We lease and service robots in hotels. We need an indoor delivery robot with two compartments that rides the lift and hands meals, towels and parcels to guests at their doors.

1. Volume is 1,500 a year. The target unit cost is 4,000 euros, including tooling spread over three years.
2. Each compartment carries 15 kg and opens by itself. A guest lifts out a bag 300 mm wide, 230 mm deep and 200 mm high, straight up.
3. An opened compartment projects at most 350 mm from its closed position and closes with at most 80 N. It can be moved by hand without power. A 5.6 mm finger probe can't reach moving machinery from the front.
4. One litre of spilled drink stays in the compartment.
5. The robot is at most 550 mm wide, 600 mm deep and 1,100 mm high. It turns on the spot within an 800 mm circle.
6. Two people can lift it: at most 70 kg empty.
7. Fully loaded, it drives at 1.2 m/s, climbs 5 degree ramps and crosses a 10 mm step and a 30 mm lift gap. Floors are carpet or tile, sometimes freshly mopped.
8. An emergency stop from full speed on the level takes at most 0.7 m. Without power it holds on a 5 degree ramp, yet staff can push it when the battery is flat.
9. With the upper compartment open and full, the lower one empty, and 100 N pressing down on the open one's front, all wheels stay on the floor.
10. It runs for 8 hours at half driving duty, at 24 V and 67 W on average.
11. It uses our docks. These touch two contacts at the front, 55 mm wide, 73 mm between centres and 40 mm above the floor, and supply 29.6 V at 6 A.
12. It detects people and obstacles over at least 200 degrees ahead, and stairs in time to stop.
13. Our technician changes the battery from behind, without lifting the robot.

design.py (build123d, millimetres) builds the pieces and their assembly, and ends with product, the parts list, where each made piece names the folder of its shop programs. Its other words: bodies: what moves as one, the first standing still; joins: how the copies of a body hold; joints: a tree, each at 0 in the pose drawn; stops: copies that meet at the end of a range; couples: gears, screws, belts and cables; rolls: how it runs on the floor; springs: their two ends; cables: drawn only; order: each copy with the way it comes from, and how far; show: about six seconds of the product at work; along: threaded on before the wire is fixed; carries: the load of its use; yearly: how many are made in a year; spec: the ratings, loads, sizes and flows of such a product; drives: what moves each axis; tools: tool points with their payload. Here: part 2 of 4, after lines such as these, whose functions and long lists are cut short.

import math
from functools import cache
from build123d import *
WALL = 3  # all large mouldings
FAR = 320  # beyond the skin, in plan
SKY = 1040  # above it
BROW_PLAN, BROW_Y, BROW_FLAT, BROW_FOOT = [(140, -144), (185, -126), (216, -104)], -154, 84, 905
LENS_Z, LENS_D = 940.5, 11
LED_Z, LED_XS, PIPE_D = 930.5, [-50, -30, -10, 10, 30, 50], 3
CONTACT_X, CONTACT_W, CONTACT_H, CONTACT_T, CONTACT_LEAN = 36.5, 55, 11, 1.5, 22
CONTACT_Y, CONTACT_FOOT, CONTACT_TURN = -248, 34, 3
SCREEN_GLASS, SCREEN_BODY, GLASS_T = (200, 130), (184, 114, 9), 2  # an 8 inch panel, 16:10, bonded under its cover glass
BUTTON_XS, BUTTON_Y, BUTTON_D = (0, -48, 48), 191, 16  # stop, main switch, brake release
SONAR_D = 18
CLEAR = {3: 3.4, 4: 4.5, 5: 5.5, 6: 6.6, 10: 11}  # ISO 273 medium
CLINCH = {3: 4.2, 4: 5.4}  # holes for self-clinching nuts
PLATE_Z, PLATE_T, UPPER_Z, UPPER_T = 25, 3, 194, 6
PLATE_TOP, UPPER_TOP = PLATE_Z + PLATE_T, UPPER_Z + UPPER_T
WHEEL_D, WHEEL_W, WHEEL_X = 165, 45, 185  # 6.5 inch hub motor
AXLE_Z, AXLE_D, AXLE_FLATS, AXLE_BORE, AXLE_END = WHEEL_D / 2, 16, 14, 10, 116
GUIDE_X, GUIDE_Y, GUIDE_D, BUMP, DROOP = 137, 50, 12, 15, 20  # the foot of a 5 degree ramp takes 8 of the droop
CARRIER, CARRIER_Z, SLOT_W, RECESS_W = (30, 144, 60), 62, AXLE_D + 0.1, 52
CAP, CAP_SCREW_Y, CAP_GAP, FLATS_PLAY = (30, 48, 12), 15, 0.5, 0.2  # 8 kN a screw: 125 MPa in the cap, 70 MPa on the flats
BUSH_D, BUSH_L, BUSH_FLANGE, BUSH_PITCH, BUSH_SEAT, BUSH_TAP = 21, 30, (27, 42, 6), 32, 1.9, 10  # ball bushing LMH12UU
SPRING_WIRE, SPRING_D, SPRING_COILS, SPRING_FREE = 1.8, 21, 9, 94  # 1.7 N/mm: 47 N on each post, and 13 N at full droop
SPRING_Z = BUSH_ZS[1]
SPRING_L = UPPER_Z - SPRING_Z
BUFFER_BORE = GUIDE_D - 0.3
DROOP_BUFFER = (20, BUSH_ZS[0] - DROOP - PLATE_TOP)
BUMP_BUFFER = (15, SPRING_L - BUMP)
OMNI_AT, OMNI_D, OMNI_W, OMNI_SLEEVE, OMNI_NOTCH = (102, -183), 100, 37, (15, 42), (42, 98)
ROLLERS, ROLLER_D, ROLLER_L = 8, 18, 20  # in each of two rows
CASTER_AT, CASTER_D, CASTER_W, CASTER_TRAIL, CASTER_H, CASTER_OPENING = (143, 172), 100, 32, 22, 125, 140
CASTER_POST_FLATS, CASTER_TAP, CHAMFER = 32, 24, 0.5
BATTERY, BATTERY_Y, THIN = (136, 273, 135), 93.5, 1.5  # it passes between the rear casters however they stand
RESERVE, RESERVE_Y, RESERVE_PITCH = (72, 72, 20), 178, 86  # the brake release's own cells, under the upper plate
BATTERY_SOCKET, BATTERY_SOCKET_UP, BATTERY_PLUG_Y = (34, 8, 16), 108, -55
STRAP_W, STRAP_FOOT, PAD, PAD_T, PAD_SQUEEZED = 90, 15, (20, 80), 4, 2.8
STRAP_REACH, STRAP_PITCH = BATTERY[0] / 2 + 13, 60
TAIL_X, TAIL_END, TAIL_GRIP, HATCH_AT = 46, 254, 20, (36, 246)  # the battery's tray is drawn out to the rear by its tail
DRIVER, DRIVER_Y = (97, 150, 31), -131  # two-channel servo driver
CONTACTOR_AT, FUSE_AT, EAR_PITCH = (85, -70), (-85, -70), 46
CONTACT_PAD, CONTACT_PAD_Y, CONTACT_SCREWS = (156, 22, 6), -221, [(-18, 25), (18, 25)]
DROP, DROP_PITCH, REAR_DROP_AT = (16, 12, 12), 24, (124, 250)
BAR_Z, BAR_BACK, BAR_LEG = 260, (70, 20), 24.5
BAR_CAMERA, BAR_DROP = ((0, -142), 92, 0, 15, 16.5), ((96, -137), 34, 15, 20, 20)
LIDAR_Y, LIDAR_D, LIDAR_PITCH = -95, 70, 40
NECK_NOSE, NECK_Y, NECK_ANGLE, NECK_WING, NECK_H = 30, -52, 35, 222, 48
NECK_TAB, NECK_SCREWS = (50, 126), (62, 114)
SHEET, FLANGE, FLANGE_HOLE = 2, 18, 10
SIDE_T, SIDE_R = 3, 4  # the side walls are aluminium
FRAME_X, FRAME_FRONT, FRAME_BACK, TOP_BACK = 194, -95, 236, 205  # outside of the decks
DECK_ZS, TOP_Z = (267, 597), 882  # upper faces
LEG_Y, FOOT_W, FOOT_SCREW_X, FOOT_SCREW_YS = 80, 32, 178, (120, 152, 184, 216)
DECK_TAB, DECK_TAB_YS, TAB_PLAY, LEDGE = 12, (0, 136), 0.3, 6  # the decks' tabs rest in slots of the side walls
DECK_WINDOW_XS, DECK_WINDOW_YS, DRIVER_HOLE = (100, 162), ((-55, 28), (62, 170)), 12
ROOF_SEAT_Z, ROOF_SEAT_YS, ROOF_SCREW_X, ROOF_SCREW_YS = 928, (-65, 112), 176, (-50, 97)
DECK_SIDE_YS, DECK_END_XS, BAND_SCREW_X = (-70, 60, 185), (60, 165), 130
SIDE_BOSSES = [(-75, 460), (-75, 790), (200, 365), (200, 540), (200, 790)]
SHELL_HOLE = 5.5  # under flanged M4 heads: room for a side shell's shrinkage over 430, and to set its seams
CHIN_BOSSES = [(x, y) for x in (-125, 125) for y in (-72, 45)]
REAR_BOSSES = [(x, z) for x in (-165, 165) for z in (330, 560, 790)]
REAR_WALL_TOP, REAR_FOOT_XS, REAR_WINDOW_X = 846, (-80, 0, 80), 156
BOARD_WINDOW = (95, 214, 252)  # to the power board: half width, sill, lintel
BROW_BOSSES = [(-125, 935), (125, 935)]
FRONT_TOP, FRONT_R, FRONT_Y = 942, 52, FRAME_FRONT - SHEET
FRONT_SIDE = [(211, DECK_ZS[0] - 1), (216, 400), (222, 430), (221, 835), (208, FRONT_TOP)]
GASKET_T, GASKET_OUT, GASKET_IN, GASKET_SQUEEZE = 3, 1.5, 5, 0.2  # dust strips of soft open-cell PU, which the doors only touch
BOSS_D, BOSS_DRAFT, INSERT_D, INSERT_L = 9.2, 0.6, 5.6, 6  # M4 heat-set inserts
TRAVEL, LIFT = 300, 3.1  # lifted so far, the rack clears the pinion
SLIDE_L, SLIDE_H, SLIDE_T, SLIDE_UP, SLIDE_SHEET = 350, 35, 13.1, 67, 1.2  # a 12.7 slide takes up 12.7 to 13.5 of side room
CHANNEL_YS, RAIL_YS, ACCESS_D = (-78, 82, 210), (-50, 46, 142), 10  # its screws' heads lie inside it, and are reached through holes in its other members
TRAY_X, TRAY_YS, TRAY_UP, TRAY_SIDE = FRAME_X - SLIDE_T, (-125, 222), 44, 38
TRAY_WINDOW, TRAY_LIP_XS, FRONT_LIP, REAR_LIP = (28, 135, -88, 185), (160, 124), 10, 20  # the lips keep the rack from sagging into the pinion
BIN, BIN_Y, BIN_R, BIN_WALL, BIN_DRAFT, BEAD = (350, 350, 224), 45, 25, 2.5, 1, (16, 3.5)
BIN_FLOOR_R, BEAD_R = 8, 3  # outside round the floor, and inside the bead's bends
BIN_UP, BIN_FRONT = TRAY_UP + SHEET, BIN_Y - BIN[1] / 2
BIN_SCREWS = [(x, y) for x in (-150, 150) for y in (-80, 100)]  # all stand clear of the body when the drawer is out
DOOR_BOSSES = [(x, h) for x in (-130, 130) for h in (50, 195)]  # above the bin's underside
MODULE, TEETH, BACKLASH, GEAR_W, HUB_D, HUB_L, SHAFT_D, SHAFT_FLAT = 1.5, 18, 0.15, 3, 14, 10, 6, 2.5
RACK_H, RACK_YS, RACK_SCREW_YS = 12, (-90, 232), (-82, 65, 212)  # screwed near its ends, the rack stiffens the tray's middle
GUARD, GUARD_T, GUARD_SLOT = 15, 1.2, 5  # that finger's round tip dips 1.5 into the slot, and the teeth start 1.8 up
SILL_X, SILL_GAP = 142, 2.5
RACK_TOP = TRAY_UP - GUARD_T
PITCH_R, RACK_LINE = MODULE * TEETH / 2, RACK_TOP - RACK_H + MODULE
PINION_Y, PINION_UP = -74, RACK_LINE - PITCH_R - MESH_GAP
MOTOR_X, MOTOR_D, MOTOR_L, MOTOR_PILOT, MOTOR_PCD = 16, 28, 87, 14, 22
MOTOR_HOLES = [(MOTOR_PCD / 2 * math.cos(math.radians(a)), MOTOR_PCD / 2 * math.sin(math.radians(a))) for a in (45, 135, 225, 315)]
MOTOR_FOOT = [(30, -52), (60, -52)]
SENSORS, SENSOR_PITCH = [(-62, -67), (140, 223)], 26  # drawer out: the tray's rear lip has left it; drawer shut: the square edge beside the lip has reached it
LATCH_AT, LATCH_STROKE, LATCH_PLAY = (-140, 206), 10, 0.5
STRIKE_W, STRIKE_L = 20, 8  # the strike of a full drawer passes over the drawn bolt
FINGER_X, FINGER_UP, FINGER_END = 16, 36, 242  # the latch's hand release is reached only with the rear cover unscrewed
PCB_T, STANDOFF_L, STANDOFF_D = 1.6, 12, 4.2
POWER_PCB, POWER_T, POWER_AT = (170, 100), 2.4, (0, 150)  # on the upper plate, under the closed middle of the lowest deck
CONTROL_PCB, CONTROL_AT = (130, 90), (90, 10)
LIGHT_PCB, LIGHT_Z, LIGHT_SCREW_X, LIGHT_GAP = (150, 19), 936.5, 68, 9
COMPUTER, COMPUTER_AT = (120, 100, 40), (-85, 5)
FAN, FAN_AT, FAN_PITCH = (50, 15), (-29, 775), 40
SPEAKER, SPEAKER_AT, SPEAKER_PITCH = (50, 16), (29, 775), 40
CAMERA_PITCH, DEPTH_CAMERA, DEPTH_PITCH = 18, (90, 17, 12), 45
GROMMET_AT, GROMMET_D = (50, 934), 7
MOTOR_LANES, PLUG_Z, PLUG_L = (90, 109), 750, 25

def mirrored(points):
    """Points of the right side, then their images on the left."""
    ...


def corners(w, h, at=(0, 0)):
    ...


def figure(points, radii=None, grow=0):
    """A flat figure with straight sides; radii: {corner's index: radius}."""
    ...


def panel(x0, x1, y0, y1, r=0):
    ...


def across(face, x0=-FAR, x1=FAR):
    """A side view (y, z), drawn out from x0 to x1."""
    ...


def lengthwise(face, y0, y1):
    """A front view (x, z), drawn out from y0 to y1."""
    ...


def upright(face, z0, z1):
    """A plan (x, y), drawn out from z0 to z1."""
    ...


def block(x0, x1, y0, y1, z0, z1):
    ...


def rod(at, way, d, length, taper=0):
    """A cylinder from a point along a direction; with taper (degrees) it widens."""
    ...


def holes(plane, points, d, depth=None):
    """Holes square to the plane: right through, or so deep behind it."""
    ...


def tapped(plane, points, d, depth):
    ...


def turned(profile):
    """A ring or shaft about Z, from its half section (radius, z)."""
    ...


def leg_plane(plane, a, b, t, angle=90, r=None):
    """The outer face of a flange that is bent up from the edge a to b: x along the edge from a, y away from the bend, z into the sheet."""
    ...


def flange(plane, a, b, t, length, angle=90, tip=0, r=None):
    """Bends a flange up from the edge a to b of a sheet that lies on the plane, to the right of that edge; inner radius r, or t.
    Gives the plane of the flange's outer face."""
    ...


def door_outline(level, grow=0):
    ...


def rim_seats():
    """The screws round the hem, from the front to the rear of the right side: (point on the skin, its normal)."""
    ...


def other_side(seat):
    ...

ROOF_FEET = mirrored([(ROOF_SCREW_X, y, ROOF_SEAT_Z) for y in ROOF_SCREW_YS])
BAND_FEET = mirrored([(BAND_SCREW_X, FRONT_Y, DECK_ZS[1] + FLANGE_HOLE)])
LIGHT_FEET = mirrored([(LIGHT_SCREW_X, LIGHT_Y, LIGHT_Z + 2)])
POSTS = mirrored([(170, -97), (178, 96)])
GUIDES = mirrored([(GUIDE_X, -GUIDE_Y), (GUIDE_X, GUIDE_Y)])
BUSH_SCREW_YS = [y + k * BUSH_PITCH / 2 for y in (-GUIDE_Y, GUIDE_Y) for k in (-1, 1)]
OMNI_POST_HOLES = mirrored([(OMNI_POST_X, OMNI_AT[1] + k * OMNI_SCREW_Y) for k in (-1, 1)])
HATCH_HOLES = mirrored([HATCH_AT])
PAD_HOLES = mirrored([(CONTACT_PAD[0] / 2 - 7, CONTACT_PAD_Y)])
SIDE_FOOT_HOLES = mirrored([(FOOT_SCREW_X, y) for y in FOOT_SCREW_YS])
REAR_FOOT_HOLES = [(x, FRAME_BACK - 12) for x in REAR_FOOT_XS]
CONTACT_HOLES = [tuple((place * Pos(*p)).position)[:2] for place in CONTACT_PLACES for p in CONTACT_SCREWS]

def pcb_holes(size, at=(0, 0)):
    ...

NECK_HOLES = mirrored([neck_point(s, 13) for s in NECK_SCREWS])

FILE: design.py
def sleeve(outer, inner, length):
    with BuildPart() as part:
        with BuildSketch():
            Circle(outer / 2)
            Circle(inner / 2, mode=Mode.SUBTRACT)
        extrude(amount=length)
    return part.part


def make_droop_buffer():
    return sleeve(DROOP_BUFFER[0], BUFFER_BORE, DROOP_BUFFER[1])


def make_bump_buffer():
    return sleeve(BUMP_BUFFER[0], BUFFER_BORE, BUMP_BUFFER[1])


def make_spring():
    return sleeve(SPRING_D, SPRING_D - 2 * SPRING_WIRE, SPRING_L)


SLOT_DEEP = AXLE_Z + AXLE_FLATS / 2 - CARRIER_Z
RECESS = (RECESS_W, SLOT_DEEP - AXLE_FLATS + CAP_GAP)
CAP_TAP = 16


def make_wheel_carrier():
    """The slot's roof bears on the axle's upper flat, and the cap on its lower one; both lie between the flats' shoulders, so that it can't walk out."""
    with BuildPart() as carrier:
        Box(*CARRIER, align=(Align.CENTER, Align.CENTER, Align.MIN))
        add([block(-CARRIER[0], CARRIER[0], -w / 2, w / 2, 0, deep) for w, deep in (RECESS, (SLOT_W, SLOT_DEEP))], mode=Mode.SUBTRACT)
        holes(Plane.XY, [(0, -GUIDE_Y), (0, GUIDE_Y)], BUSH_D)
        chamfer(carrier.edges().filter_by(GeomType.CIRCLE), CHAMFER)
        tapped(Plane.XY.offset(RECESS[1]).reverse(), [(0, -CAP_SCREW_Y), (0, CAP_SCREW_Y)], 6, CAP_TAP)
        for face in (Plane.XY.reverse(), Plane.XY.offset(CARRIER[2])):
            tapped(face, [(0, y) for y in BUSH_SCREW_YS], 4, BUSH_TAP)
    return carrier.part


def make_axle_cap():
    with BuildPart() as cap:
        with BuildSketch():
            Rectangle(*CAP[:2])
        extrude(amount=CAP[2])
        holes(Plane.XY, [(0, -CAP_SCREW_Y), (0, CAP_SCREW_Y)], CLEAR[6])
    return cap.part


def make_battery_tray():
    """A sled on the lower plate, with lips before and behind the battery, and a tail with a grip."""
    x, y, lip, end = BATTERY[0] / 2 - 0.5, BATTERY[1] / 2 + 0.5 - SHEET, TAIL_X + 2 * SHEET, TAIL_END - BATTERY_Y
    right = [(x, -y), (x, y), (TAIL_X, y), (TAIL_X, end)]
    with BuildPart() as tray:
        with BuildSketch():
            add(figure([*right, *((-a, b) for a, b in right[::-1])], {3: 5, 4: 5}))
        extrude(amount=SHEET)
        holes(Plane.XY, [(a, b - BATTERY_Y) for a, b in HATCH_HOLES], CLEAR[4])
        for a, b in (((x, -y), (-x, -y)), ((lip, y), (x, y)), ((-x, y), (-lip, y)), ((-TAIL_GRIP, end), (TAIL_GRIP, end))):
            flange(Plane.XY, a, b, SHEET, 20, tip=5)
    return tray.part


STRAP_H = SHEET + BATTERY[2] + PAD_SQUEEZED


def make_battery_strap():
    """A hat section on the lower plate, which the battery slides under."""
    x, y = STRAP_W / 2, BATTERY[0] / 2 + 0.5 - THIN
    back, leg_l = Plane((0, 0, STRAP_H + THIN), (1, 0, 0), (0, 0, -1)), STRAP_H - 3 * THIN
    with BuildPart() as strap:
        with BuildSketch(back):
            Rectangle(2 * x, 2 * y)
        extrude(amount=THIN)
        for k in (1, -1):
            leg = flange(back, (-k * x, k * y), (k * x, k * y), THIN, leg_l)
            inner = Plane(leg.from_local_coords((STRAP_W, 0, THIN)), -leg.x_dir, -leg.z_dir)
            flange(inner, (0, leg_l), (STRAP_W, leg_l), THIN, STRAP_FOOT, tip=3)
        holes(Plane.XY, corners(STRAP_PITCH, 2 * STRAP_REACH), CLEAR[4])
    return strap.part


def make_battery_pad():
    with BuildPart() as pad:
        with BuildSketch():
            RectangleRounded(*PAD, 5)
        extrude(amount=PAD_T)
    return pad.part


def make_contact_pad():
    with BuildPart() as pad:
        with BuildSketch():
            with Locations((0, CONTACT_PAD_Y)):
                RectangleRounded(*CONTACT_PAD[:2], 4)
        extrude(amount=CONTACT_PAD[2])
        holes(Plane.XY, PAD_HOLES, CLEAR[4])
        holes(Plane.XY, CONTACT_HOLES, 4)  # M3 inserts
    return pad.part


def make_charging_contact():
    with BuildPart() as contact:
        with BuildSketch():
            add(figure([(-CONTACT_W / 2, 0), (CONTACT_W / 2, 0), (CONTACT_W / 2, CONTACT_FOOT), (-CONTACT_W / 2, CONTACT_FOOT)], {2: 4, 3: 4}))
        extrude(amount=CONTACT_T)
        holes(Plane.XY, CONTACT_SCREWS, CLEAR[3])
        flange(Plane.XY, (CONTACT_W / 2, 0), (-CONTACT_W / 2, 0), CONTACT_T, CONTACT_H, 90 - CONTACT_LEAN, 5)
    return contact.part


def make_neck_wall():
    """The V-shaped back of the lidar slot."""
    face = Plane((0, NECK_Y, UPPER_TOP + 2 * THIN), (-1, 0, 0), (0, 1, 0))
    with BuildPart() as neck:
        with BuildSketch(face):
            add(panel(-NECK_NOSE, NECK_NOSE, 0, NECK_H))
        extrude(amount=THIN)
        left = flange(face, (NECK_NOSE, NECK_H), (NECK_NOSE, 0), THIN, NECK_WING, NECK_ANGLE)
        right = flange(face, (-NECK_NOSE, 0), (-NECK_NOSE, NECK_H), THIN, NECK_WING, NECK_ANGLE)
        for wing, edge, (s0, s1) in ((right, 0, NECK_TAB), (left, NECK_H, NECK_TAB[::-1])):
            flange(wing, (edge, s0), (edge, s1), THIN, 18, tip=3)
        holes(Plane.XY.offset(UPPER_TOP + THIN), NECK_HOLES, CLEAR[4], THIN)
    return neck.part


# ================================================================ frame
BEND = 2 * SHEET  # from a flange's outer face to where the flat ends
DECK_SCREW_ZS = [z + FLANGE_HOLE for z in (*DECK_ZS, TOP_Z)]
SENSOR_HOLES = [(x + k * SENSOR_PITCH / 2, y) for x, y in SENSORS for k in (-1, 1)]
LATCH_HOLES = [(LATCH_AT[0] + k * EAR_PITCH / 2, LATCH_AT[1]) for k in (-1, 1)]
BAR_HOLES = mirrored([(DECK_END_XS[0], DECK_SCREW_ZS[0])])
COMPUTER_HOLES = corners(COMPUTER[0] + 12, COMPUTER[1] - 20, COMPUTER_AT)
FAN_HOLES = corners(FAN_PITCH, FAN_PITCH, FAN_AT)
SPEAKER_HOLES = corners(SPEAKER_PITCH, SPEAKER_PITCH, SPEAKER_AT)


def deck_pan(back, rear_flange):
    """A pan whose upper face is z = 0, with self-clinching nuts in its flanges, and tabs between the side flanges."""
    x, y0, y1, c = FRAME_X - BEND, FRAME_FRONT + BEND, back - BEND * rear_flange, 4
    under, tip, w = Plane.XY.offset(-SHEET), FRAME_X + SIDE_T - 0.2, DECK_TAB / 2
    rim = [(-x + c, y1), (x - c, y1), (x, y1 - c), (x, y0 + c), (x - c, y0), (-x + c, y0), (-x, y0 + c), (-x, y1 - c)]
    add(upright(figure(rim), -SHEET, 0))
    add([upright(panel(-tip, tip, y - w, y + w, 1), -SHEET, 0) for y in DECK_TAB_YS])
    for k in (0, 4) if rear_flange else (4,):
        flange(under, rim[k], rim[k + 1], SHEET, FLANGE, tip=3)
    breaks = [y0 + c, *(y + k * (w + BEND) for y in DECK_TAB_YS for k in (-1, 1)), y1 - c]
    for a, b in zip(breaks[::2], breaks[1::2]):
        flange(under, (x, b), (x, a), SHEET, FLANGE, tip=3)
        flange(under, (-x, a), (-x, b), SHEET, FLANGE, tip=3)
    holes(Plane.YZ, [(y, FLANGE_HOLE) for y in DECK_SIDE_YS], CLINCH[4])
    holes(Plane.XZ, mirrored([(x, FLANGE_HOLE) for x in DECK_END_XS]), CLINCH[4])


def make_deck():
    with BuildPart() as deck:
        deck_pan(FRAME_BACK, True)
        with BuildSketch():
            for k in (1, -1):
                add([panel(*(k * x for x in DECK_WINDOW_XS), *ys, 12) for ys in DECK_WINDOW_YS])
        extrude(amount=-SHEET, mode=Mode.SUBTRACT)
        holes(Plane.XZ.offset(-FRAME_FRONT), mirrored([(BAND_SCREW_X, FLANGE_HOLE)]), CLEAR[4], SHEET)
        holes(Plane.XY, CHIN_BOSSES, CLEAR[4])
        holes(Plane.XY, SIDE_FOOT_HOLES, DRIVER_HOLE)
        holes(Plane.XY, MOTOR_FOOT + LATCH_HOLES, CLINCH[4])
        holes(Plane.XY, SENSOR_HOLES, CLINCH[3])
    return deck.part


def make_top_deck():
    with BuildPart() as deck:
        deck_pan(TOP_BACK, False)
        holes(Plane.XY, [p[:2] for p in ROOF_FEET], DRIVER_HOLE)
        holes(Plane.XY, COMPUTER_HOLES, CLINCH[4])
        holes(Plane.XY, pcb_holes(CONTROL_PCB, CONTROL_AT), STANDOFF_D)
    return deck.part


@cache
def make_right_wall():
    """Its leg carries the body behind the lidar slot; its top flange carries the roof."""
    outside, bend = Plane((FRAME_X + SIDE_T, 0, 0), (0, -1, 0), (-1, 0, 0)), SIDE_T + SIDE_R
    foot, seat, low, top = UPPER_TOP + bend, ROOF_SEAT_Z - bend, DECK_ZS[0] - SHEET - LEDGE, TOP_Z + 20
    outline = [(LEG_Y, foot), (FRAME_BACK - 4, foot), (FRAME_BACK, foot + 4), (FRAME_BACK, REAR_WALL_TOP), (DECK_SIDE_YS[2] + 8, top - 2), (ROOF_SEAT_YS[1] + 25, top), (ROOF_SEAT_YS[1], seat)]
    outline += [(ROOF_SEAT_YS[0], seat), (FRAME_FRONT, top), (FRAME_FRONT, low), (LEG_Y, low)]
    with BuildPart() as wall:
        add(across(figure(outline, {len(outline) - 1: 6}), FRAME_X, FRAME_X + SIDE_T))
        add([across(panel(-52, 178, z + 100, z + 258, 20)) for z in DECK_ZS], mode=Mode.SUBTRACT)
        holes(Plane.YZ, [(y, z) for y in DECK_SIDE_YS for z in DECK_SCREW_ZS], CLEAR[4])
        holes(Plane.YZ, SIDE_BOSSES, SHELL_HOLE)
        holes(Plane.YZ, [(y, z + SLIDE_UP) for y in CHANNEL_YS for z in DECK_ZS], CLINCH[4])
        holes(Plane.YZ, [(y, z + SLIDE_UP) for y in RAIL_YS for z in DECK_ZS], ACCESS_D)
        slot = (DECK_TAB + TAB_PLAY) / 2
        add([across(panel(y - slot, y + slot, z - SHEET, z + TAB_PLAY)) for y in DECK_TAB_YS for z in (*DECK_ZS, TOP_Z)], mode=Mode.SUBTRACT)
        flange(outside, (-LEG_Y, foot), (4 - FRAME_BACK, foot), SIDE_T, FOOT_W - bend, tip=4, r=SIDE_R)
        flange(outside, (-ROOF_SEAT_YS[1], seat), (-ROOF_SEAT_YS[0], seat), SIDE_T, FOOT_W - bend, tip=4, r=SIDE_R)
        holes(Plane.XY.offset(UPPER_TOP + SIDE_T), SIDE_FOOT_HOLES[: len(FOOT_SCREW_YS)], CLEAR[6], SIDE_T)
        holes(Plane.XY.offset(ROOF_SEAT_Z), [(ROOF_SCREW_X, y) for y in ROOF_SCREW_YS], CLEAR[4], SIDE_T)
    return wall.part


def make_left_wall():
    with BuildPart() as wall:
        add(mirror(make_right_wall(), Plane.YZ, mode=Mode.PRIVATE))
    return wall.part


def make_rear_wall():
    outside = Plane((0, FRAME_BACK + SHEET, 0), (1, 0, 0), (0, -1, 0))
    foot, x = UPPER_TOP + BEND, REAR_FOOT_XS[-1] + 20
    outline = [(-x, foot), (x, foot), (FRAME_X, foot + 40), (FRAME_X, REAR_WALL_TOP), (-FRAME_X, REAR_WALL_TOP), (-FRAME_X, foot + 40)]
    with BuildPart() as wall:
        with BuildSketch(outside):
            add(figure(outline, dict.fromkeys(range(2, 6), 8)))
            add([panel(-REAR_WINDOW_X, REAR_WINDOW_X, z0, z1, 8) for z0, z1 in ((DECK_ZS[0] + 22, DECK_ZS[1] + 1), (DECK_ZS[1] + 22, 730))], mode=Mode.SUBTRACT)
            add(panel(-BOARD_WINDOW[0], *BOARD_WINDOW, 8), mode=Mode.SUBTRACT)
            with Locations(FAN_AT):
                Circle(FAN[0] / 2 - 3, mode=Mode.SUBTRACT)
        extrude(amount=SHEET)
        holes(Plane.XZ, mirrored([(x, z) for x in DECK_END_XS for z in DECK_SCREW_ZS[:2]]), CLEAR[4])
        holes(Plane.XZ, REAR_BOSSES, CLINCH[4])
        holes(Plane.XZ, FAN_HOLES + SPEAKER_HOLES, CLINCH[3])
        flange(outside, (x, foot), (-x, foot), SHEET, FOOT_W - BEND, tip=4)
        holes(Plane.XY.offset(UPPER_TOP + SHEET), REAR_FOOT_HOLES, CLEAR[6], SHEET)
    return wall.part


def make_front_frame():
    with BuildPart() as frame:
        with BuildSketch(Plane.XZ.offset(-FRAME_FRONT)):
            add(figure([*FRONT_SIDE, *((-x, z) for x, z in FRONT_SIDE[::-1])], {0: 20, 4: FRONT_R, 5: FRONT_R, 9: 20}))
            add(panel(-24, 24, FRONT_TOP - 10, LENS_Z + 12, 4))
            add([door_outline(0, -GASKET_IN), door_outline(1, -GASKET_IN) & panel(-FAR, FAR, 0, TOP_Z - SHEET)], mode=Mode.SUBTRACT)
            for z, k in ((z, k) for z in DECK_ZS for k in (1, -1)):
                add(panel(*sorted((k * (GUARD / 2 + SILL_GAP), k * SILL_X)), z + FLANGE, z + TRAY_UP - SILL_GAP, 2))
        extrude(amount=SHEET)
        holes(Plane.XZ, mirrored([(x, z) for x in DECK_END_XS for z in DECK_SCREW_ZS] + [BAND_FEET[0][::2]]) + BROW_BOSSES, CLEAR[4])
        holes(Plane.XZ, mirrored([(CAMERA_PITCH / 2, LENS_Z + 5)]), CLEAR[3])
        holes(Plane.XZ, [(0, LENS_Z - 4), GROMMET_AT], GROMMET_D)  # cables
    return frame.part


BAR_FLOOR = Plane.XY.offset(BAR_Z)
BAR_FLANGES = [BAR_DROP, BAR_CAMERA, ((-BAR_DROP[0][0], BAR_DROP[0][1]), BAR_DROP[1], -BAR_DROP[2], *BAR_DROP[3:])]  # right to left


def bar_edge(at, width, turn):
    return [tuple((Pos(*at) * Rot(0, 0, turn) * Pos(k * width / 2, 0)).position)[:2] for k in (1, -1)]


def bar_seat(at, width, turn, tilt, up):
    """Where a sensor's back lies on the bar; z is the way it looks."""
    leg = leg_plane(BAR_FLOOR, *bar_edge(at, width, turn), SHEET, 90 - tilt)
    return Plane(leg.from_local_coords((width / 2, up)), -leg.x_dir, -leg.z_dir)


def make_sensor_bar():
    """It holds the depth camera and the two front drop sensors up to the chin's sill, looking down over it."""
    back = [(k * BAR_BACK[0], FRONT_Y - BEND) for k in (-1, 1)]
    with BuildPart() as bar:
        with BuildSketch(BAR_FLOOR):
            add(figure([*back, *(p for f in BAR_FLANGES for p in bar_edge(*f[:3]))][::-1]))
        extrude(amount=SHEET)
        flange(BAR_FLOOR, *back, SHEET, BAR_BACK[1], tip=3)
        holes(Plane.XZ.offset(SHEET - FRONT_Y), BAR_HOLES, CLEAR[4], SHEET)
        for f, pitch, d in zip(BAR_FLANGES, (DROP_PITCH, DEPTH_PITCH, DROP_PITCH), (3, CLEAR[3], 3)):
            flange(BAR_FLOOR, *bar_edge(*f[:3]), SHEET, BAR_LEG, 90 - f[3], 3)
            holes(bar_seat(*f), mirrored([(pitch / 2, 0)]), d, SHEET)
    return bar.part


def gasket(level):
    with BuildPart() as ring:
        with BuildSketch():
            add(door_outline(level, GASKET_OUT))
            add(door_outline(level, -GASKET_IN), mode=Mode.SUBTRACT)
        extrude(amount=GASKET_T)
    return ring.part


def make_lower_gasket():
    return gasket(0)


def make_upper_gasket():
    return gasket(1)


# ================================================================ drawers; z = 0 is the deck, or the bin's underside
def make_drawer_tray():
    x, under = TRAY_X - BEND, Plane.XY.offset(TRAY_UP)
    with BuildPart() as tray:
        with BuildSketch(under):
            add(panel(-x, x, *TRAY_YS))
            add([panel(k * TRAY_WINDOW[0], k * TRAY_WINDOW[1], *TRAY_WINDOW[2:], 10) for k in (1, -1)], mode=Mode.SUBTRACT)
        extrude(amount=SHEET)
        holes(Plane.XY, BIN_SCREWS, CLINCH[4])
        holes(Plane.XY, [(0, y) for y in RACK_SCREW_YS], CLEAR[3])
        (front, rear), top = TRAY_LIP_XS, Plane((0, 0, BIN_UP), (1, 0, 0), (0, 0, -1))
        flange(under, (-rear, TRAY_YS[1]), (rear, TRAY_YS[1]), SHEET, REAR_LIP, tip=4)
        flange(top, (-front, -TRAY_YS[0]), (front, -TRAY_YS[0]), SHEET, FRONT_LIP, tip=4)
        flange(top, *((LATCH_AT[0] + k * STRIKE_W / 2, -TRAY_YS[1]) for k in (1, -1)), SHEET, STRIKE_L, tip=2)  # the latch's strike
        flange(under, (x, TRAY_YS[1]), (x, TRAY_YS[0]), SHEET, TRAY_SIDE, tip=8)
        flange(under, (-x, TRAY_YS[0]), (-x, TRAY_YS[1]), SHEET, TRAY_SIDE, tip=8)
        holes(Plane.YZ, [(y, SLIDE_UP) for y in RAIL_YS], CLINCH[4])
    return tray.part


@cache
def bin_skin(inset=0):
    """The tub, which runs on past its rim; a bead along its floor clears the rack's screws."""
    with BuildPart() as skin:
        with BuildSketch(Plane.XY.offset(inset)):
            with Locations((0, BIN_Y)):
                RectangleRounded(BIN[0] - 2 * inset, BIN[1] - 2 * inset, BIN_R - inset)
        extrude(amount=BIN[2] + 10, taper=-BIN_DRAFT)
        w, h = BEAD[0] / 2 + 0.4 * inset, BEAD[1] + inset
        add(lengthwise(figure([(-w - 8, h - 8), (w + 8, h - 8), (w, h), (-w, h)], dict.fromkeys((2, 3), BEAD_R + inset)), -FAR, FAR), mode=Mode.SUBTRACT)
        fillet(skin.edges().filter_by(Axis.Y).group_by(Axis.Z)[0].sort_by(Axis.X)[1:3], BEAD_R + BIN_WALL - inset)
        walls = skin.faces().filter_by_position(Axis.Z, BIN[2] / 4, 3 * BIN[2] / 4)
        fillet(walls.edges().filter_by_position(Axis.Z, -1, h + 1), BIN_FLOOR_R - inset)
    return skin.part


@cache
def bin_moulding():
    with BuildPart() as tub:
        add(bin_skin())
        add([block(-FAR, FAR, -FAR, FAR, BIN[2], SKY), bin_skin(BIN_WALL)], mode=Mode.SUBTRACT)
        holes(Plane.XY, BIN_SCREWS, CLEAR[4])
    return tub.part


def make_bin():
    with BuildPart() as tub:
        add(bin_moulding())
        holes(Plane.XZ.offset(10 - BIN_FRONT), DOOR_BOSSES, CLEAR[4], 20)
    return tub.part


def make_motor_bracket():
    x0, x1 = MOTOR_X - SHEET + BEND, MOTOR_FOOT[1][0] + 8
    y0, y1 = PINION_Y - 15, MOTOR_FOOT[1][1] + 8
    with BuildPart() as bracket:
        add(upright(figure([(x0, y0), (x1, y0), (x1, y1), (x0, y1)], {1: 3, 2: 3}), 0, SHEET))
        holes(Plane.XY, MOTOR_FOOT, CLEAR[4])
        flange(Plane.XY, (x0, y0), (x0, y1), SHEET, PINION_UP + 15 - BEND, tip=3)
        holes(Plane.YZ, [(PINION_Y + y, PINION_UP + z) for y, z in MOTOR_HOLES], CLEAR[3])
        holes(Plane.YZ, [(PINION_Y, PINION_UP)], MOTOR_PILOT)
    return bracket.part


def make_pinion():
    """Involute teeth, 20 degrees; a set screw in the hub bears on the shaft's flat."""
    pressure = math.radians(20)
    base, root, tip = PITCH_R * math.cos(pressure), PITCH_R - 1.25 * MODULE, PITCH_R + MODULE
    involute = lambda a: math.tan(a) - a
    half = lambda r: (math.pi * MODULE / 2 - BACKLASH) / (2 * PITCH_R) + involute(pressure) - involute(math.acos(base / max(r, base)))
    polar = lambda r, a: (r * math.cos(a), r * math.sin(a))
    radii = [base + (tip - base) * k / 4 for k in range(5)]
    with BuildPart() as pinion:
        with BuildSketch():
            with BuildLine():
                for k in range(TEETH):
                    a, step = 2 * math.pi * k / TEETH, 2 * math.pi / TEETH
                    for side in (-1, 1):
                        Line(polar(root, a + side * half(root)), polar(base, a + side * half(base)))
                        Spline(*(polar(r, a + side * half(r)) for r in radii))
                    ThreePointArc(polar(tip, a - half(tip)), polar(tip, a), polar(tip, a + half(tip)))
                    ThreePointArc(polar(root, a + half(root)), polar(root, a + step / 2), polar(root, a + step - half(root)))
            make_face()
        extrude(amount=GEAR_W)
        add(turned([(0, GEAR_W), (HUB_D / 2, GEAR_W), (HUB_D / 2, GEAR_W + HUB_L), (0, GEAR_W + HUB_L)]))
        holes(Plane.XY, [(0, 0)], SHAFT_D)
        chamfer(pinion.faces().sort_by(Axis.Z)[-1].edges(), CHAMFER)
        holes(Plane.YZ.offset(HUB_D / 2), [(0, GEAR_W + HUB_L / 2)], 3, HUB_D / 2)
    return pinion.part


RACK_TAP = 6
RACK_PITCH = math.pi * MODULE


def make_rack():
    """Teeth down, with a gap over the pinion's middle."""
    lean = math.tan(math.radians(20))
    half = lambda up: RACK_PITCH / 4 + BACKLASH / 2 - up * lean
    gap = [(-half(-1.1 * MODULE), -1.1 * MODULE), (half(-1.1 * MODULE), -1.1 * MODULE), (half(1.25 * MODULE), 1.25 * MODULE), (-half(1.25 * MODULE), 1.25 * MODULE)]
    first, last = (round((y - PINION_Y) / RACK_PITCH) for y in RACK_YS)
    with BuildPart() as rack:
        with BuildSketch(Plane.YZ):
            add(panel(*RACK_YS, RACK_TOP - RACK_H, RACK_TOP))
            with Locations(*((PINION_Y + k * RACK_PITCH, RACK_LINE) for k in range(first, last + 1))):
                add(figure(gap), mode=Mode.SUBTRACT)
        extrude(amount=RACK_H / 2, both=True)
        tapped(Plane.XY.offset(RACK_TOP), [(0, y) for y in RACK_SCREW_YS], 3, RACK_TAP)
    return rack.part


GUARD_Z = TRAY_UP - GUARD / 2


def make_rack_guard():
    """Square tube round the rack, held by the rack's screws; the pinion reaches in through the slot along its underside."""
    with BuildPart() as guard:
        with BuildSketch(Plane.XZ.offset(-RACK_YS[1])):
            with Locations((0, GUARD_Z)):
                Rectangle(GUARD, GUARD)
                Rectangle(GUARD - 2 * GUARD_T, GUARD - 2 * GUARD_T, mode=Mode.SUBTRACT)
        extrude(amount=RACK_YS[1] - RACK_YS[0])
        add(block(-GUARD_SLOT / 2, GUARD_SLOT / 2, *RACK_YS, 0, GUARD_Z), mode=Mode.SUBTRACT)
        holes(Plane.XY, [(0, y) for y in RACK_SCREW_YS], CLEAR[3])
    return guard.part


# ================================================================ circuit boards
def board(size, t=PCB_T):
    with BuildPart() as pcb:
        with BuildSketch():
            RectangleRounded(*size, 3)
        extrude(amount=t)
        holes(Plane.XY, pcb_holes(size), 3.2)
    return pcb.part


def make_power_board():
    return board(POWER_PCB, POWER_T)


def make_drawer_board():
    return board(CONTROL_PCB)


LIGHT_NOTCH = (LENS_D + 2, LENS_Z - LIGHT_Z - LENS_D / 2 - 1)  # round the lens: width, and where it starts

def make_light_board():
    with BuildPart() as pcb:
        with BuildSketch():
            Rectangle(*LIGHT_PCB)
            add(figure([(-LIGHT_NOTCH[0] / 2, LIGHT_NOTCH[1]), (LIGHT_NOTCH[0] / 2, LIGHT_NOTCH[1]), (LIGHT_NOTCH[0] / 2, 20), (-LIGHT_NOTCH[0] / 2, 20)], {0: 2, 1: 2}), mode=Mode.SUBTRACT)
        extrude(amount=PCB_T)
        holes(Plane.XY, [(x, z - LIGHT_Z) for x, _, z in LIGHT_FEET], 3.2)
    return pcb.part


# ================================================================ bought parts
UP, DOWN, RIGHT, LEFT, BACK, FORWARD = (0, 0, 1), (0, 0, -1), (1, 0, 0), (-1, 0, 0), (0, 1, 0), (0, -1, 0)


def unit(*solids, less=()):
    """The outside of a bought part."""
    with BuildPart() as part:
        add(list(solids))
        if less:
            add(list(less), mode=Mode.SUBTRACT)
    return part.part


def hexagon(across_flats, z0, z1):
    r = across_flats / math.sqrt(3)
    return upright(figure([(r * math.cos(k * math.pi / 3), r * math.sin(k * math.pi / 3)) for k in range(6)]), z0, z1)


def bores(points, d, z0, z1):
    return [rod((*p, z0), UP, d, z1 - z0) for p in points]


@cache
def button_screw(d, length):  # ISO 7380
    head, high = {3: (5.7, 1.65), 4: (7.6, 2.2), 6: (10.5, 3.3), 10: (17.5, 5.5)}[d]
    body = turned([(0, -length), (d / 2, -length), (d / 2, 0), (head / 2, 0), (head / 2, 0.2 * high), (0.38 * head, 0.7 * high), (0.22 * head, high), (0, high)])
    return unit(body, less=[hexagon(0.6 * d, 0.4 * high, high)])


@cache
def cap_screw(d, length):  # ISO 4762
    head = {3: 5.5, 4: 7, 6: 10}[d]
    return unit(rod((0, 0, 0), DOWN, d, length), rod((0, 0, 0), UP, head, d), less=[hexagon(0.83 * d, 0.45 * d, d)])


def make_guide_screw():  # ISO 7380-2
    return unit(button_screw(6, 16), turned([(3, 0), (6.8, 0), (6.8, 1.2), (3, 1.2)]))


def make_shell_screw():  # ISO 7380-2
    return unit(button_screw(4, 8), turned([(2, 0), (4.7, 0), (4.7, 0.8), (2, 0.8)]))


def make_light_pipe():
    return unit(rod((0, 0, 0), DOWN, PIPE_D, 2 * WALL + LIGHT_GAP - 2))


def make_upper_post_screw():  # ISO 10642
    return unit(turned([(0, -16), (3, -16), (3, -3.72), (6.72, 0), (0, 0)]), less=[hexagon(4, -2.5, 0)])


def make_tapping_screw():
    return unit(turned([(0, -9.5), (0.3, -9.5), (1.45, -7.2), (1.45, 0), (2.75, 0), (2.75, 1.4), (1.8, 2.4), (0, 2.4)]))


def make_set_screw():  # ISO 4026
    return unit(rod((0, 0, 0), DOWN, 3, 4), less=[hexagon(1.5, -1.5, 0)])


def insert(d, length):
    return unit(rod((0, 0, 0), DOWN, d + 1, length), less=[rod((0, 0, 0), DOWN, d, length)])


def make_cover_insert():
    """As melted in: its knurls, 6.3 across, lie in the boss's wall"""
    return unit(rod((0, 0, 0), DOWN, INSERT_D, INSERT_L, -BOSS_DRAFT / 2), less=[rod((0, 0, 0), DOWN, 4, INSERT_L)])


@cache
def clinch_nut(d):
    body, high = {3: (6.3, 1.5), 4: (7.9, 2)}[d]
    return unit(turned([(d / 2, -0.9), (CLINCH[d] / 2, -0.9), (CLINCH[d] / 2, 0), (body / 2, 0), (body / 2, high), (d / 2, high)]))


def make_cable_saddle():
    return unit(block(-34, 34, -6, 6, 0, 18), less=[block(-32, 32, -7, 7, 2, 16)])


def make_motor_plug():
    """Both halves, latched, on their holder; the cable runs along y."""
    return unit(block(-5, 5, -PLUG_L / 2, PLUG_L / 2, 7, 15), block(-4, 4, -8, 8, 0, 7))


def make_standoff():
    return sleeve(STANDOFF_D, 3, STANDOFF_L)


def make_button_nut():
    return unit(hexagon(19, 0, 3), less=bores([(0, 0)], BUTTON_D, 0, 3))


def make_sonar_nut():
    return unit(hexagon(24, 0, 4), less=bores([(0, 0)], SONAR_D, 0, 4))


def make_grommet():
    r = GROMMET_D / 2
    return unit(turned([(2, -1.5), (r + 1.5, -1.5), (r + 1.5, 0), (r, 0), (r, SHEET), (r + 1.5, SHEET), (r + 1.5, SHEET + 1.5), (2, SHEET + 1.5)]))


def make_bush():
    """Flange on z = 0, sleeve below; the balls and their wipers lie inside."""
    wide, long, t = BUSH_FLANGE
    screws = [(0, k * BUSH_PITCH / 2) for k in (-1, 1)]
    collar = rod((0, 0, 0), UP, long, t) & block(-wide / 2, wide / 2, -long, long, 0, t)
    return unit(collar, rod((0, 0, 0), DOWN, BUSH_D - 0.03, BUSH_L - t), less=[*bores([(0, 0)], GUIDE_D + 0.04, -BUSH_L, t), *bores(screws, CLEAR[4], 0, t), *bores(screws, 7.5, BUSH_SEAT, t)])


def make_hub_stator():
    """Hollow axle, bearings, wound stator, encoder, and the brake's magnet and springs; the axis is z, the wheel's middle z = 0."""
    end, shoulder = AXLE_END - WHEEL_X, GUIDE_X + CARRIER[0] / 2 - WHEEL_X
    half = [(0, end + 8), (AXLE_BORE / 2, end + 8), (AXLE_BORE / 2, end), (AXLE_D / 2 - 0.5, end), (AXLE_D / 2, end + 0.5), (AXLE_D / 2, shoulder), (10, shoulder), (10, -24), (17.5, -24), (17.5, -14), (24, -13), (24, -4), (40, -4), (40, -12), (56, -12)]
    half += [(56, 12), (40, 12), (40, 10), (25, 10), (25, 2), (12, 2), (12, 9), (17.5, 9), (17.5, 19), (0, 19)]
    return unit(turned(half), less=[block(-10, 10, k * AXLE_FLATS / 2 - 2 + 2 * k, k * AXLE_FLATS / 2 + 2 + 2 * k, shoulder - CARRIER[0] - FLATS_PLAY, shoulder) for k in (1, -1)])


def make_hub_rotor():
    """Die-cast shell with the magnet ring and the brake's disc."""
    half = [(10.5, -27), (22, -27), (27, -21), (66, -21), (66, 21), (58, 21), (54, 18.5), (28, 18.5), (22, 22.5), (0, 22.5), (0, 19.5), (17.55, 19.5), (17.55, 9), (22, 9), (22, 10.3), (39, 10.3), (39, 12), (24, 12), (24, 15)]
    half += [(56.6, 15), (56.6, -17), (22, -17), (22, -14.5), (17.55, -14.5), (17.55, -24.1), (10.5, -24.1)]
    return unit(turned(half))


def make_tyre():
    r, w = WHEEL_D / 2, WHEEL_W / 2
    with BuildPart() as tyre:
        with BuildSketch(Plane.XZ):
            add(figure([(66, -w), (r, -w), (r, w), (66, w)], {1: 9, 2: 9}))
            with Locations((r, -7), (r, 7)):
                Rectangle(4, 2.5, mode=Mode.SUBTRACT)
        revolve(axis=Axis.Z)
    return tyre.part


def make_caster_stem():
    """M10 stem, spanner flats and king pin; the mounting face is z = 0."""
    return unit(rod((0, 0, 0), UP, 10, 15), hexagon(22, -4, 0), turned([(0, -19), (12, -19), (12, -17), (6, -17), (6, -9), (22, -9), (22, -7), (18, -4), (0, -4)]))


def make_caster_fork():
    """The mounting face is z = 0."""
    axle, x, trail = CASTER_D / 2 - CASTER_H, CASTER_W / 2 + 1, CASTER_TRAIL
    cheek = figure([(-16, -14), (trail - 10, axle - 9), (trail + 10, axle - 9), (trail + 10, axle + 16), (16, -14)], {1: 7, 2: 7})
    crown = turned([(6.05, -16.95), (26, -16.95), (26, -11), (23, -9.05), (6.05, -9.05)])
    return unit(crown, across(cheek, x, x + 2.5), across(cheek, -x - 2.5, -x), rod((-x - 5, trail, axle), RIGHT, 8, 2 * x + 10))


def make_swivel_wheel():
    r, w = CASTER_D / 2, CASTER_W / 2
    half = [(4.05, w + 0.8), (11, w + 0.8), (13, w - 8), (r - 12, w - 8), (r - 10, w), (r, w)]
    with BuildPart() as wheel:
        with BuildSketch(Plane.XZ):
            add(figure([*((a, -b) for a, b in half), *half[::-1]], {5: 8, 6: 8}))
        revolve(axis=Axis.Z)
    return wheel.part


def make_omni_sleeve():
    """The bearings' inner rings with their spacers; the axis is z, the wheel's middle z = 0."""
    (d, length), inside = OMNI_SLEEVE, OMNI_W / 2 - 8
    half = [(5.05, length / 2), (d / 2, length / 2), (d / 2, inside), (d / 2 + 2, inside)]
    return unit(turned([*half, *((r, -z) for r, z in half[::-1])]))


def make_omni_wheel():
    r, pins, w, (d, _), inside = OMNI_D / 2, (OMNI_D - ROLLER_D) / 2, OMNI_W / 2, OMNI_SLEEVE, OMNI_W / 2 - 7.95
    end, reach, row_z = math.sqrt(r**2 - ROLLER_L**2 / 4), ROLLER_L / 2, (OMNI_W - ROLLER_D) / 2
    with BuildPart() as roller:
        with BuildSketch():
            with BuildLine():
                ThreePointArc((end, -reach), (r, 0), (end, reach))
                Polyline((end, reach), (pins + 2, reach), (pins + 2, reach + 2), (pins, reach + 2), (pins, -reach - 2), (pins + 2, -reach - 2), (pins + 2, -reach), (end, -reach))
            make_face()
        revolve(axis=Axis((pins, 0, 0), BACK))
    spots = [Rot(0, 0, 180 * k / ROLLERS) * Pos(0, 0, row_z * (-1) ** k) for k in range(2 * ROLLERS)]
    half = [(d / 2 + 2.05, inside), (d / 2 + 0.05, inside), (d / 2 + 0.05, w), (17, w), (19, row_z + 5), (r - 4, row_z + 5), (r - 4, row_z - 5), (28, row_z - 5)]
    pocket = block(pins - ROLLER_D / 2 - 1, r, -reach - 0.5, reach + 0.5, -6, 6)
    hub = unit(turned([*half, *((a, -z) for a, z in half[::-1])]), less=[pocket.moved(spot) for spot in spots])
    return unit(hub, *(roller.part.moved(spot) for spot in spots))


def make_reserve_battery():
    """It hangs under the upper plate, z downward; its cells come out to the rear in a drawer."""
    w, long, high = RESERVE
    return eared(RESERVE_PITCH, 18, 4, upright(panel(-w / 2, w / 2, -long / 2, long / 2, 3), 0, high), block(-10, 10, -long / 2 - 4, -long / 2, high - 8, high - 4))


def make_battery():
    x, y, z = BATTERY[0] / 2, BATTERY[1] / 2, BATTERY[2]
    w, deep, h = BATTERY_SOCKET
    with BuildPart() as pack:
        add(block(-x, x, -y, y, 0, z))
        fillet(pack.edges(), 4)
        add(block(-w / 2 - 0.3, w / 2 + 0.3, -y, deep - y, BATTERY_SOCKET_UP - h / 2 - 0.3, BATTERY_SOCKET_UP + h / 2 + 0.3), mode=Mode.SUBTRACT)
    return pack.part


BATTERY_Z = PLATE_TOP + SHEET
BATTERY_PLUG_DROP, BATTERY_PLUG_T = UPPER_Z - BATTERY_Z - BATTERY_SOCKET_UP, 20


def make_battery_plug():
    """It hangs under the upper plate, z downward; the battery slides onto its floating nose."""
    (w, deep, h), y = BATTERY_SOCKET, BATTERY_PLUG_T / 2
    reach = BATTERY_Y - BATTERY[1] / 2 + deep - BATTERY_PLUG_Y
    return eared(EAR_PITCH, 18, 4, upright(panel(-w / 2, w / 2, -y, y, 2), 0, BATTERY_PLUG_DROP + 12), block(-w / 2, w / 2, -reach, 0, BATTERY_PLUG_DROP - h / 2, BATTERY_PLUG_DROP + h / 2))


def make_servo_driver():
    x, y, z = DRIVER[0] / 2, DRIVER[1] / 2, DRIVER[2]
    fins = [block(k * 8 - 1, k * 8 + 1, -20, 20, z - 1, z + 6) for k in range(-3, 4)]
    sockets = [block(-22, 22, 42, 56, z - 1, z + 9), block(-44, -30, -16, 22, z - 1, z + 9), block(30, 44, -16, 22, z - 1, z + 9), block(-28, 28, -56, -44, z - 1, z + 9)]
    return unit(block(-x, x, -y, y, 0, 3), block(-x, x, -y + 11, y - 11, 0, z), *fins, *sockets, less=bores(corners(76, DRIVER[1] - 10), CLEAR[4], 0, 3))


def eared(pitch, width, d, *solids):
    """A part that two screws hold by a foot 3 thick."""
    reach = pitch / 2 + 1.3 * d
    return unit(upright(panel(-reach, reach, -width / 2, width / 2, 3), 0, 3), *solids, less=bores([(-pitch / 2, 0), (pitch / 2, 0)], CLEAR[d], 0, 3))


def make_contactor():
    return eared(EAR_PITCH, 18, 4, upright(panel(-17, 17, -18, 18, 6), 0, 42), *bores([(-9, 0), (9, 0)], 7, 42, 50), block(-6, 6, 17, 22, 24, 34))


def make_fuse_holder():
    """Two fuses from one stud: the large one's way out is a stud, the small one's a blade terminal."""
    return eared(EAR_PITCH, 18, 4, upright(panel(-16, 16, -22, 22, 4), 0, 20), block(-5, 9, -7, 7, 20, 25), block(-13, -9, -2, 9, 20, 28), block(-14, -8, -18, -12, 20, 28), *bores([(0, -15), (0, 15)], 9, 20, 28))


def make_drop_sensor():
    """It looks along z."""
    w, h, deep = DROP
    return unit(eared(DROP_PITCH, h, 3, block(-w / 2, w / 2, -h / 2, h / 2, 0, deep)), less=bores(mirrored([(3.5, 0)]), 5, deep - 0.5, deep))


def make_end_sensor():
    return eared(SENSOR_PITCH, 16, 3, upright(panel(-8.5, 8.5, -8.5, 8.5, 2), 0, TRAY_UP - 2))


LATCH_CASE, BOLT_W, BOLT_T, BOLT_FOOT = (34, 44, 30), 24, 10, 12
BOLT_BACK = TRAY_YS[1] + SHEET - LATCH_PLAY - LATCH_AT[1]


def make_latch_case():
    """Solenoid, lever and return spring lie inside."""
    (w, long, high), x, front, floor = LATCH_CASE, BOLT_W / 2 + 0.1, BOLT_BACK - BOLT_T - 0.1, BOLT_FOOT - LATCH_STROKE
    ways = [block(-x, x, front, BOLT_BACK + 0.1, floor, high), block(-x, x, front - 3, front, floor, BOLT_FOOT + 3), block(0, w, BOLT_BACK - 4.1, long, FINGER_UP - 2.1 - LATCH_STROKE, high)]
    return unit(eared(EAR_PITCH, 18, 4, upright(panel(-w / 2, w / 2, -long / 2, long / 2, 2), 0, high)), less=ways)


def make_latch_bolt():
    """The closing drawer's strike rides over its bevel; the finger at its side is the hand release."""
    y0, y1, top = BOLT_BACK - BOLT_T, BOLT_BACK, TRAY_UP - 3
    side = figure([(y0 - 3, BOLT_FOOT), (y1, BOLT_FOOT), (y1, top), (y1 - 1, top), (y0, top - LATCH_STROKE), (y0, BOLT_FOOT + 3), (y0 - 3, BOLT_FOOT + 3)])
    finger = [block(0, FINGER_X + 3, y1 - 4, y1, FINGER_UP - 2, FINGER_UP + 2), block(FINGER_X - 3, FINGER_X + 3, y1, FINGER_END - LATCH_AT[1], FINGER_UP - 2, FINGER_UP + 2)]
    return unit(across(side, -BOLT_W / 2, BOLT_W / 2), *finger)


def make_lidar_base():
    r = LIDAR_D / 2
    return unit(turned([(0, 0), (r, 0), (r, 25), (r - 2, 27), (6, 27), (6, 34), (0, 34)]), rod((0, 0, 0), DOWN, 12, 6), less=bores(corners(LIDAR_PITCH, LIDAR_PITCH), 3, 0, 7))


def make_lidar_head():
    r = LIDAR_D / 2 - 3
    return unit(turned([(6.05, 27.1), (r, 27.1), (r - 1, 46), (r - 4, 49), (0, 49), (0, 34.1), (6.05, 34.1)]), less=[rod((x, -r, 39), BACK, 11, 4) for x in (-8, 8)])


SLIDE_FRONT, MIDDLE_X = FRAME_BACK - SLIDE_L, -4  # the middle member's back passes 0.6 over the screws' heads
OUTER_RACE, INNER_RACE = (-6, 14.4), (-10, 10.2)


def member(back, lip, half, lip_t, end):
    """A rolled channel of the slide, from the x of its back to the x of its lips."""
    inside = back + math.copysign(SLIDE_SHEET, lip - back)
    side = [(back, half), (lip, half), (lip, half - lip_t), (inside, half - lip_t)]
    return lengthwise(figure([*side, *((x, -z) for x, z in side[::-1])]), SLIDE_FRONT, end)


def slide_holes(ys, d, x0, x1):
    return [rod((x0, y, 0), LEFT, d, x0 - x1) for y in ys]


def ball_rows(at, d):
    return [rod((at[0], SLIDE_FRONT, k * at[1]), BACK, d, SLIDE_L - 2) for k in (-1, 1)]


def make_slide_channel():
    """The fixed member: its back is x = 0, its middle z = 0. It ends in a stop, and a lug ends the travel."""
    lug_y = FRAME_BACK - 12 - TRAVEL
    stops = [block(-9, 0, FRAME_BACK - 2, FRAME_BACK, -12, 12), block(-3.5, -1, lug_y - 6, lug_y, 6, 10)]
    openings = slide_holes(CHANNEL_YS, CLEAR[4], 0, -SLIDE_SHEET) + slide_holes(RAIL_YS, ACCESS_D, 0, -SLIDE_SHEET)
    return unit(member(0, -9, SLIDE_H / 2, 2.5, FRAME_BACK), *stops, less=ball_rows(OUTER_RACE, 3.7) + openings)


def make_slide_rail():
    end = FRAME_BACK - 2
    members = [member(-SLIDE_T, -8, 9, SLIDE_SHEET, end), member(MIDDLE_X, -12, 12.8, 1.4, end)]
    lug = block(MIDDLE_X - 1, -1.7, end - 10, end, 6, 10)
    openings = slide_holes(RAIL_YS, CLEAR[4], 0, -SLIDE_T) + slide_holes(RAIL_YS, ACCESS_D, 0, SLIDE_SHEET - SLIDE_T) + slide_holes(CHANNEL_YS, ACCESS_D, 0, -SLIDE_T)
    return unit(*members, *ball_rows(OUTER_RACE, 3.6), *ball_rows(INNER_RACE, 3), lug, less=openings)


def make_gearmotor_case():
    """Pilot, gearbox, motor and encoder. The shaft is the x axis, the mounting face x = 0."""
    body = [rod((0, 0, 0), LEFT, MOTOR_PILOT - 0.2, SHEET), rod((0, 0, 0), RIGHT, MOTOR_D, 35), rod((35, 0, 0), RIGHT, MOTOR_D - 0.6, 40), rod((75, 0, 0), RIGHT, MOTOR_D - 2, MOTOR_L - 75), block(76, MOTOR_L - 1, 10, 16, -5, 5)]
    return unit(*body, less=[rod((-SHEET, 0, 0), RIGHT, SHAFT_D + 0.06, 18 + SHEET), *(rod((0, y, z), RIGHT, 3, 6) for y, z in MOTOR_HOLES)])


def make_gearmotor_shaft():
    out = MOTOR_X + GEAR_W / 2
    return unit(rod((-out, 0, 0), RIGHT, SHAFT_D - 0.02, out + 17.9), less=[block(-out, -3, -4, 4, SHAFT_FLAT, 4)])


def make_computer():
    x, y, z = COMPUTER[0] / 2, COMPUTER[1] / 2, COMPUTER[2]
    fins = [block(k * 7 - 1, k * 7 + 1, -y + 4, y - 4, z - 9, z) for k in (*range(-8, -3), *range(4, 9))]
    fan = [upright(panel(-22, 22, -22, 22, 4), z - 9, z)]
    ports = [block(-x + 6, x - 6, y - 1, y + 3, 5, 25), block(-20, 50, -y - 3, -y + 1, 10, 25)]
    aerials = [rod((k * 18, -y + 10, z - 9), UP, 8, 32) for k in (-1, 1)]
    ears = block(-x - 12, x + 12, -y, y, 0, 3)
    return unit(ears, block(-x, x, -y, y, 0, z - 8), *fins, *fan, *ports, *aerials, less=[*bores(corners(COMPUTER[0] + 12, COMPUTER[1] - 20), CLEAR[4], 0, 3), turned([(8, z - 7), (20, z - 7), (20, z), (8, z)])])


def make_screen():
    (w, h), (bw, bh, deep) = SCREEN_GLASS, SCREEN_BODY
    return unit(upright(panel(-w / 2, w / 2, -h / 2, h / 2, 3), 0, GLASS_T), upright(panel(-bw / 2, bw / 2, -bh / 2, bh / 2, 3), -deep, 0), block(-40, -20, -5, 10, -deep - 8, -deep))


def make_stop_button():
    return unit(turned([(0, -27), (7.5, -27), (7.5, -12), (BUTTON_D / 2, -12), (BUTTON_D / 2, 0), (10, 0), (10, 3), (6, 3), (6, 10), (14.5, 11), (14.5, 16), (9, 19), (0, 20)]))


def make_push_button():
    return unit(turned([(0, -24), (7.5, -24), (7.5, -12), (BUTTON_D / 2, -12), (BUTTON_D / 2, 0), (9.5, 0), (9.5, 1), (8, 2), (6.2, 2), (6.2, 1.5), (6, 1.5), (6, 2.5), (0, 2.5)]))


def make_sonar():
    return unit(turned([(0, -15), (8, -15), (8, -11), (SONAR_D / 2, -10), (SONAR_D / 2, 0), (11.5, 0), (11, 1.5), (7.5, 1.5), (7.5, 1), (0, 1)]))


def make_fan():
    r, deep = FAN[0] / 2, FAN[1]
    blades = [block(0, r - 1, -0.6, 0.6, 2, deep - 2).rotate(Axis.X.located(Pos(0, 0, deep / 2)), 40).rotate(Axis.Z, 360 * k / 7) for k in range(7)]
    frame = unit(upright(panel(-r, r, -r, r, 4), 0, deep), less=[*bores([(0, 0)], FAN[0] - 4, 0, deep), *bores(corners(FAN_PITCH, FAN_PITCH), CLEAR[3], 0, deep)])
    return unit(frame, *blades, *bores([(0, 0)], 22, 1, deep - 1))


def make_speaker():
    r, deep = SPEAKER[0] / 2, SPEAKER[1]
    return unit(upright(panel(-r, r, -r, r, 4), 0, 3), *bores([(0, 0)], 46, 0, deep), less=[turned([(0, deep - 3), (6, deep - 5), (20, deep), (0, deep)]), *bores(corners(SPEAKER_PITCH, SPEAKER_PITCH), CLEAR[3], 0, 3)])


def make_camera():
    """Its back is z = 0, and it looks along z."""
    reach = FRONT_Y - BROW_Y + WALL
    barrel = turned([(0, 24), (7, 24), (7, 40), (LENS_D / 2 - 0.2, 40), (LENS_D / 2 - 0.2, reach), (4, reach), (4, reach - 1), (0, reach - 0.3)])
    return unit(upright(panel(-14, 14, -10, 10, 2), 0, 24), barrel, less=bores(mirrored([(CAMERA_PITCH / 2, 5)]), 3, 0, 7))


def make_depth_camera():
    """Its back is z = 0, and it looks along z."""
    w, h, deep = DEPTH_CAMERA
    eyes = [rod((k, 0, deep - 0.5), UP, 8, 0.5) for k in (-32, -10, 32)]
    return unit(upright(panel(-w / 2, w / 2, -h / 2, h / 2, 6), 0, deep), less=[*eyes, *bores(mirrored([(DEPTH_PITCH / 2, 0)]), 3, 0, 6)])


# ================================================================ places
def facing(way, points, x_dir=None):
    """Places whose z points that way: a screw's head lies on that side."""
    return [Plane(origin=p, x_dir=x_dir, z_dir=way).location for p in points]


def on(z, points, way=UP):
    return facing(way, [(*p, z) for p in points])


def at_y(y, points, way):
    return facing(way, [(x, y, z) for x, z in points], RIGHT)


def at_x(x, points, inward=False):
    """On the right side and on the left, the heads outward or inward."""
    return [place for k in (1, -1) for place in facing((-k if inward else k, 0, 0), [(k * x, y, z) for y, z in points])]


def on_seats(seats):
    return [Plane(p, z_dir=n).location for p, n in seats]


def deck_nuts(z, in_floor, rear_flange):
    ends = mirrored([(x, z + FLANGE_HOLE) for x in DECK_END_XS])
    sides = at_x(FRAME_X - SHEET, [(y, z + FLANGE_HOLE) for y in DECK_SIDE_YS], inward=True)
    return sides + at_y(FRAME_FRONT + SHEET, ends, BACK) + at_y(FRAME_BACK - SHEET, ends if rear_flange else [], FORWARD) + on(z - SHEET, in_floor, DOWN)


HERE = [Location()]
SIDES = [Rot(0, 0, 0), Rot(0, 0, 180)]  # right, left
HUBS = [side * Plane((WHEEL_X, 0, AXLE_Z), BACK, RIGHT).location for side in SIDES]
CAP_Z = AXLE_Z - AXLE_FLATS / 2 - CAP[2]
OMNI_AXLE = [(OMNI_AT[1], OMNI_D / 2)]
POWER_Z, CONTROL_Z = UPPER_Z + STANDOFF_L, TOP_Z - SHEET + STANDOFF_L
LEVELS = [Pos(0, 0, z) for z in DECK_ZS]
SLIDES = [level * turn * Pos(FRAME_X, 0, 0) for level in (Pos(0, 0, z + SLIDE_UP) for z in DECK_ZS) for turn in (Rot(0, 0, 0), Rot(0, 180, 0))]
MOTORS = [Pos(MOTOR_X, PINION_Y, z + PINION_UP) for z in DECK_ZS]
CHANNEL_HOLES = [(y, z + SLIDE_UP) for z in DECK_ZS for y in CHANNEL_YS]
RAIL_HOLES = [[(y, z + SLIDE_UP) for y in RAIL_YS] for z in DECK_ZS]
FRONT_HOLES = [(x, z) for z in DECK_SCREW_ZS for x, _ in mirrored([(x, 0) for x in DECK_END_XS])]
DEPTH_SEAT = bar_seat(*BAR_CAMERA)
DROP_SEATS = [bar_seat(*f) for f in BAR_FLANGES[::2]] + [Plane((*p, UPPER_Z), RIGHT, DOWN) for p in mirrored([REAR_DROP_AT])]  # front, rear; right, left
BUSH_SCREWS = mirrored([(GUIDE_X, y) for y in BUSH_SCREW_YS])
SIDE_SEATS, REAR_SEATS = ([seat, other_side(seat)] for seat in rim_seats()[-2:])

PLACES = {
    **dict.fromkeys(["Lower plate", "Upper plate", "Neck wall", "Right wall", "Left wall", "Rear wall", "Front frame"], HERE),
    **dict.fromkeys(["Base cover", "Chin", "Right shell", "Left shell", "Roof", "Rear cover", "Divider band", "Brow", "Visor", "Light guide", "Lower door", "Upper door"], HERE),
    "Chassis post": on(PLATE_TOP, POSTS),
    "Guide post": on(PLATE_TOP, GUIDES),
    "Lower post screw": on(PLATE_Z, POSTS + OMNI_POST_HOLES, DOWN),
    "Upper post screw": on(UPPER_TOP, POSTS + OMNI_POST_HOLES),
    "Guide screw": on(PLATE_Z, GUIDES, DOWN) + on(UPPER_TOP, GUIDES),
    "Droop buffer": on(PLATE_TOP, GUIDES),
    "Bump buffer": on(UPPER_Z - BUMP_BUFFER[1], GUIDES),
    "Spring": on(SPRING_Z, GUIDES),
    "Wheel carrier": [side * Pos(GUIDE_X, 0, CARRIER_Z) for side in SIDES],
    "Upper bush": facing(UP, [(*p, CARRIER_Z + CARRIER[2]) for p in GUIDES], RIGHT),
    "Lower bush": facing(DOWN, [(*p, CARRIER_Z) for p in GUIDES], RIGHT),
    "Upper bush screw": on(CARRIER_Z + CARRIER[2] + BUSH_SEAT, BUSH_SCREWS),
    "Lower bush screw": on(CARRIER_Z - BUSH_SEAT, BUSH_SCREWS, DOWN),
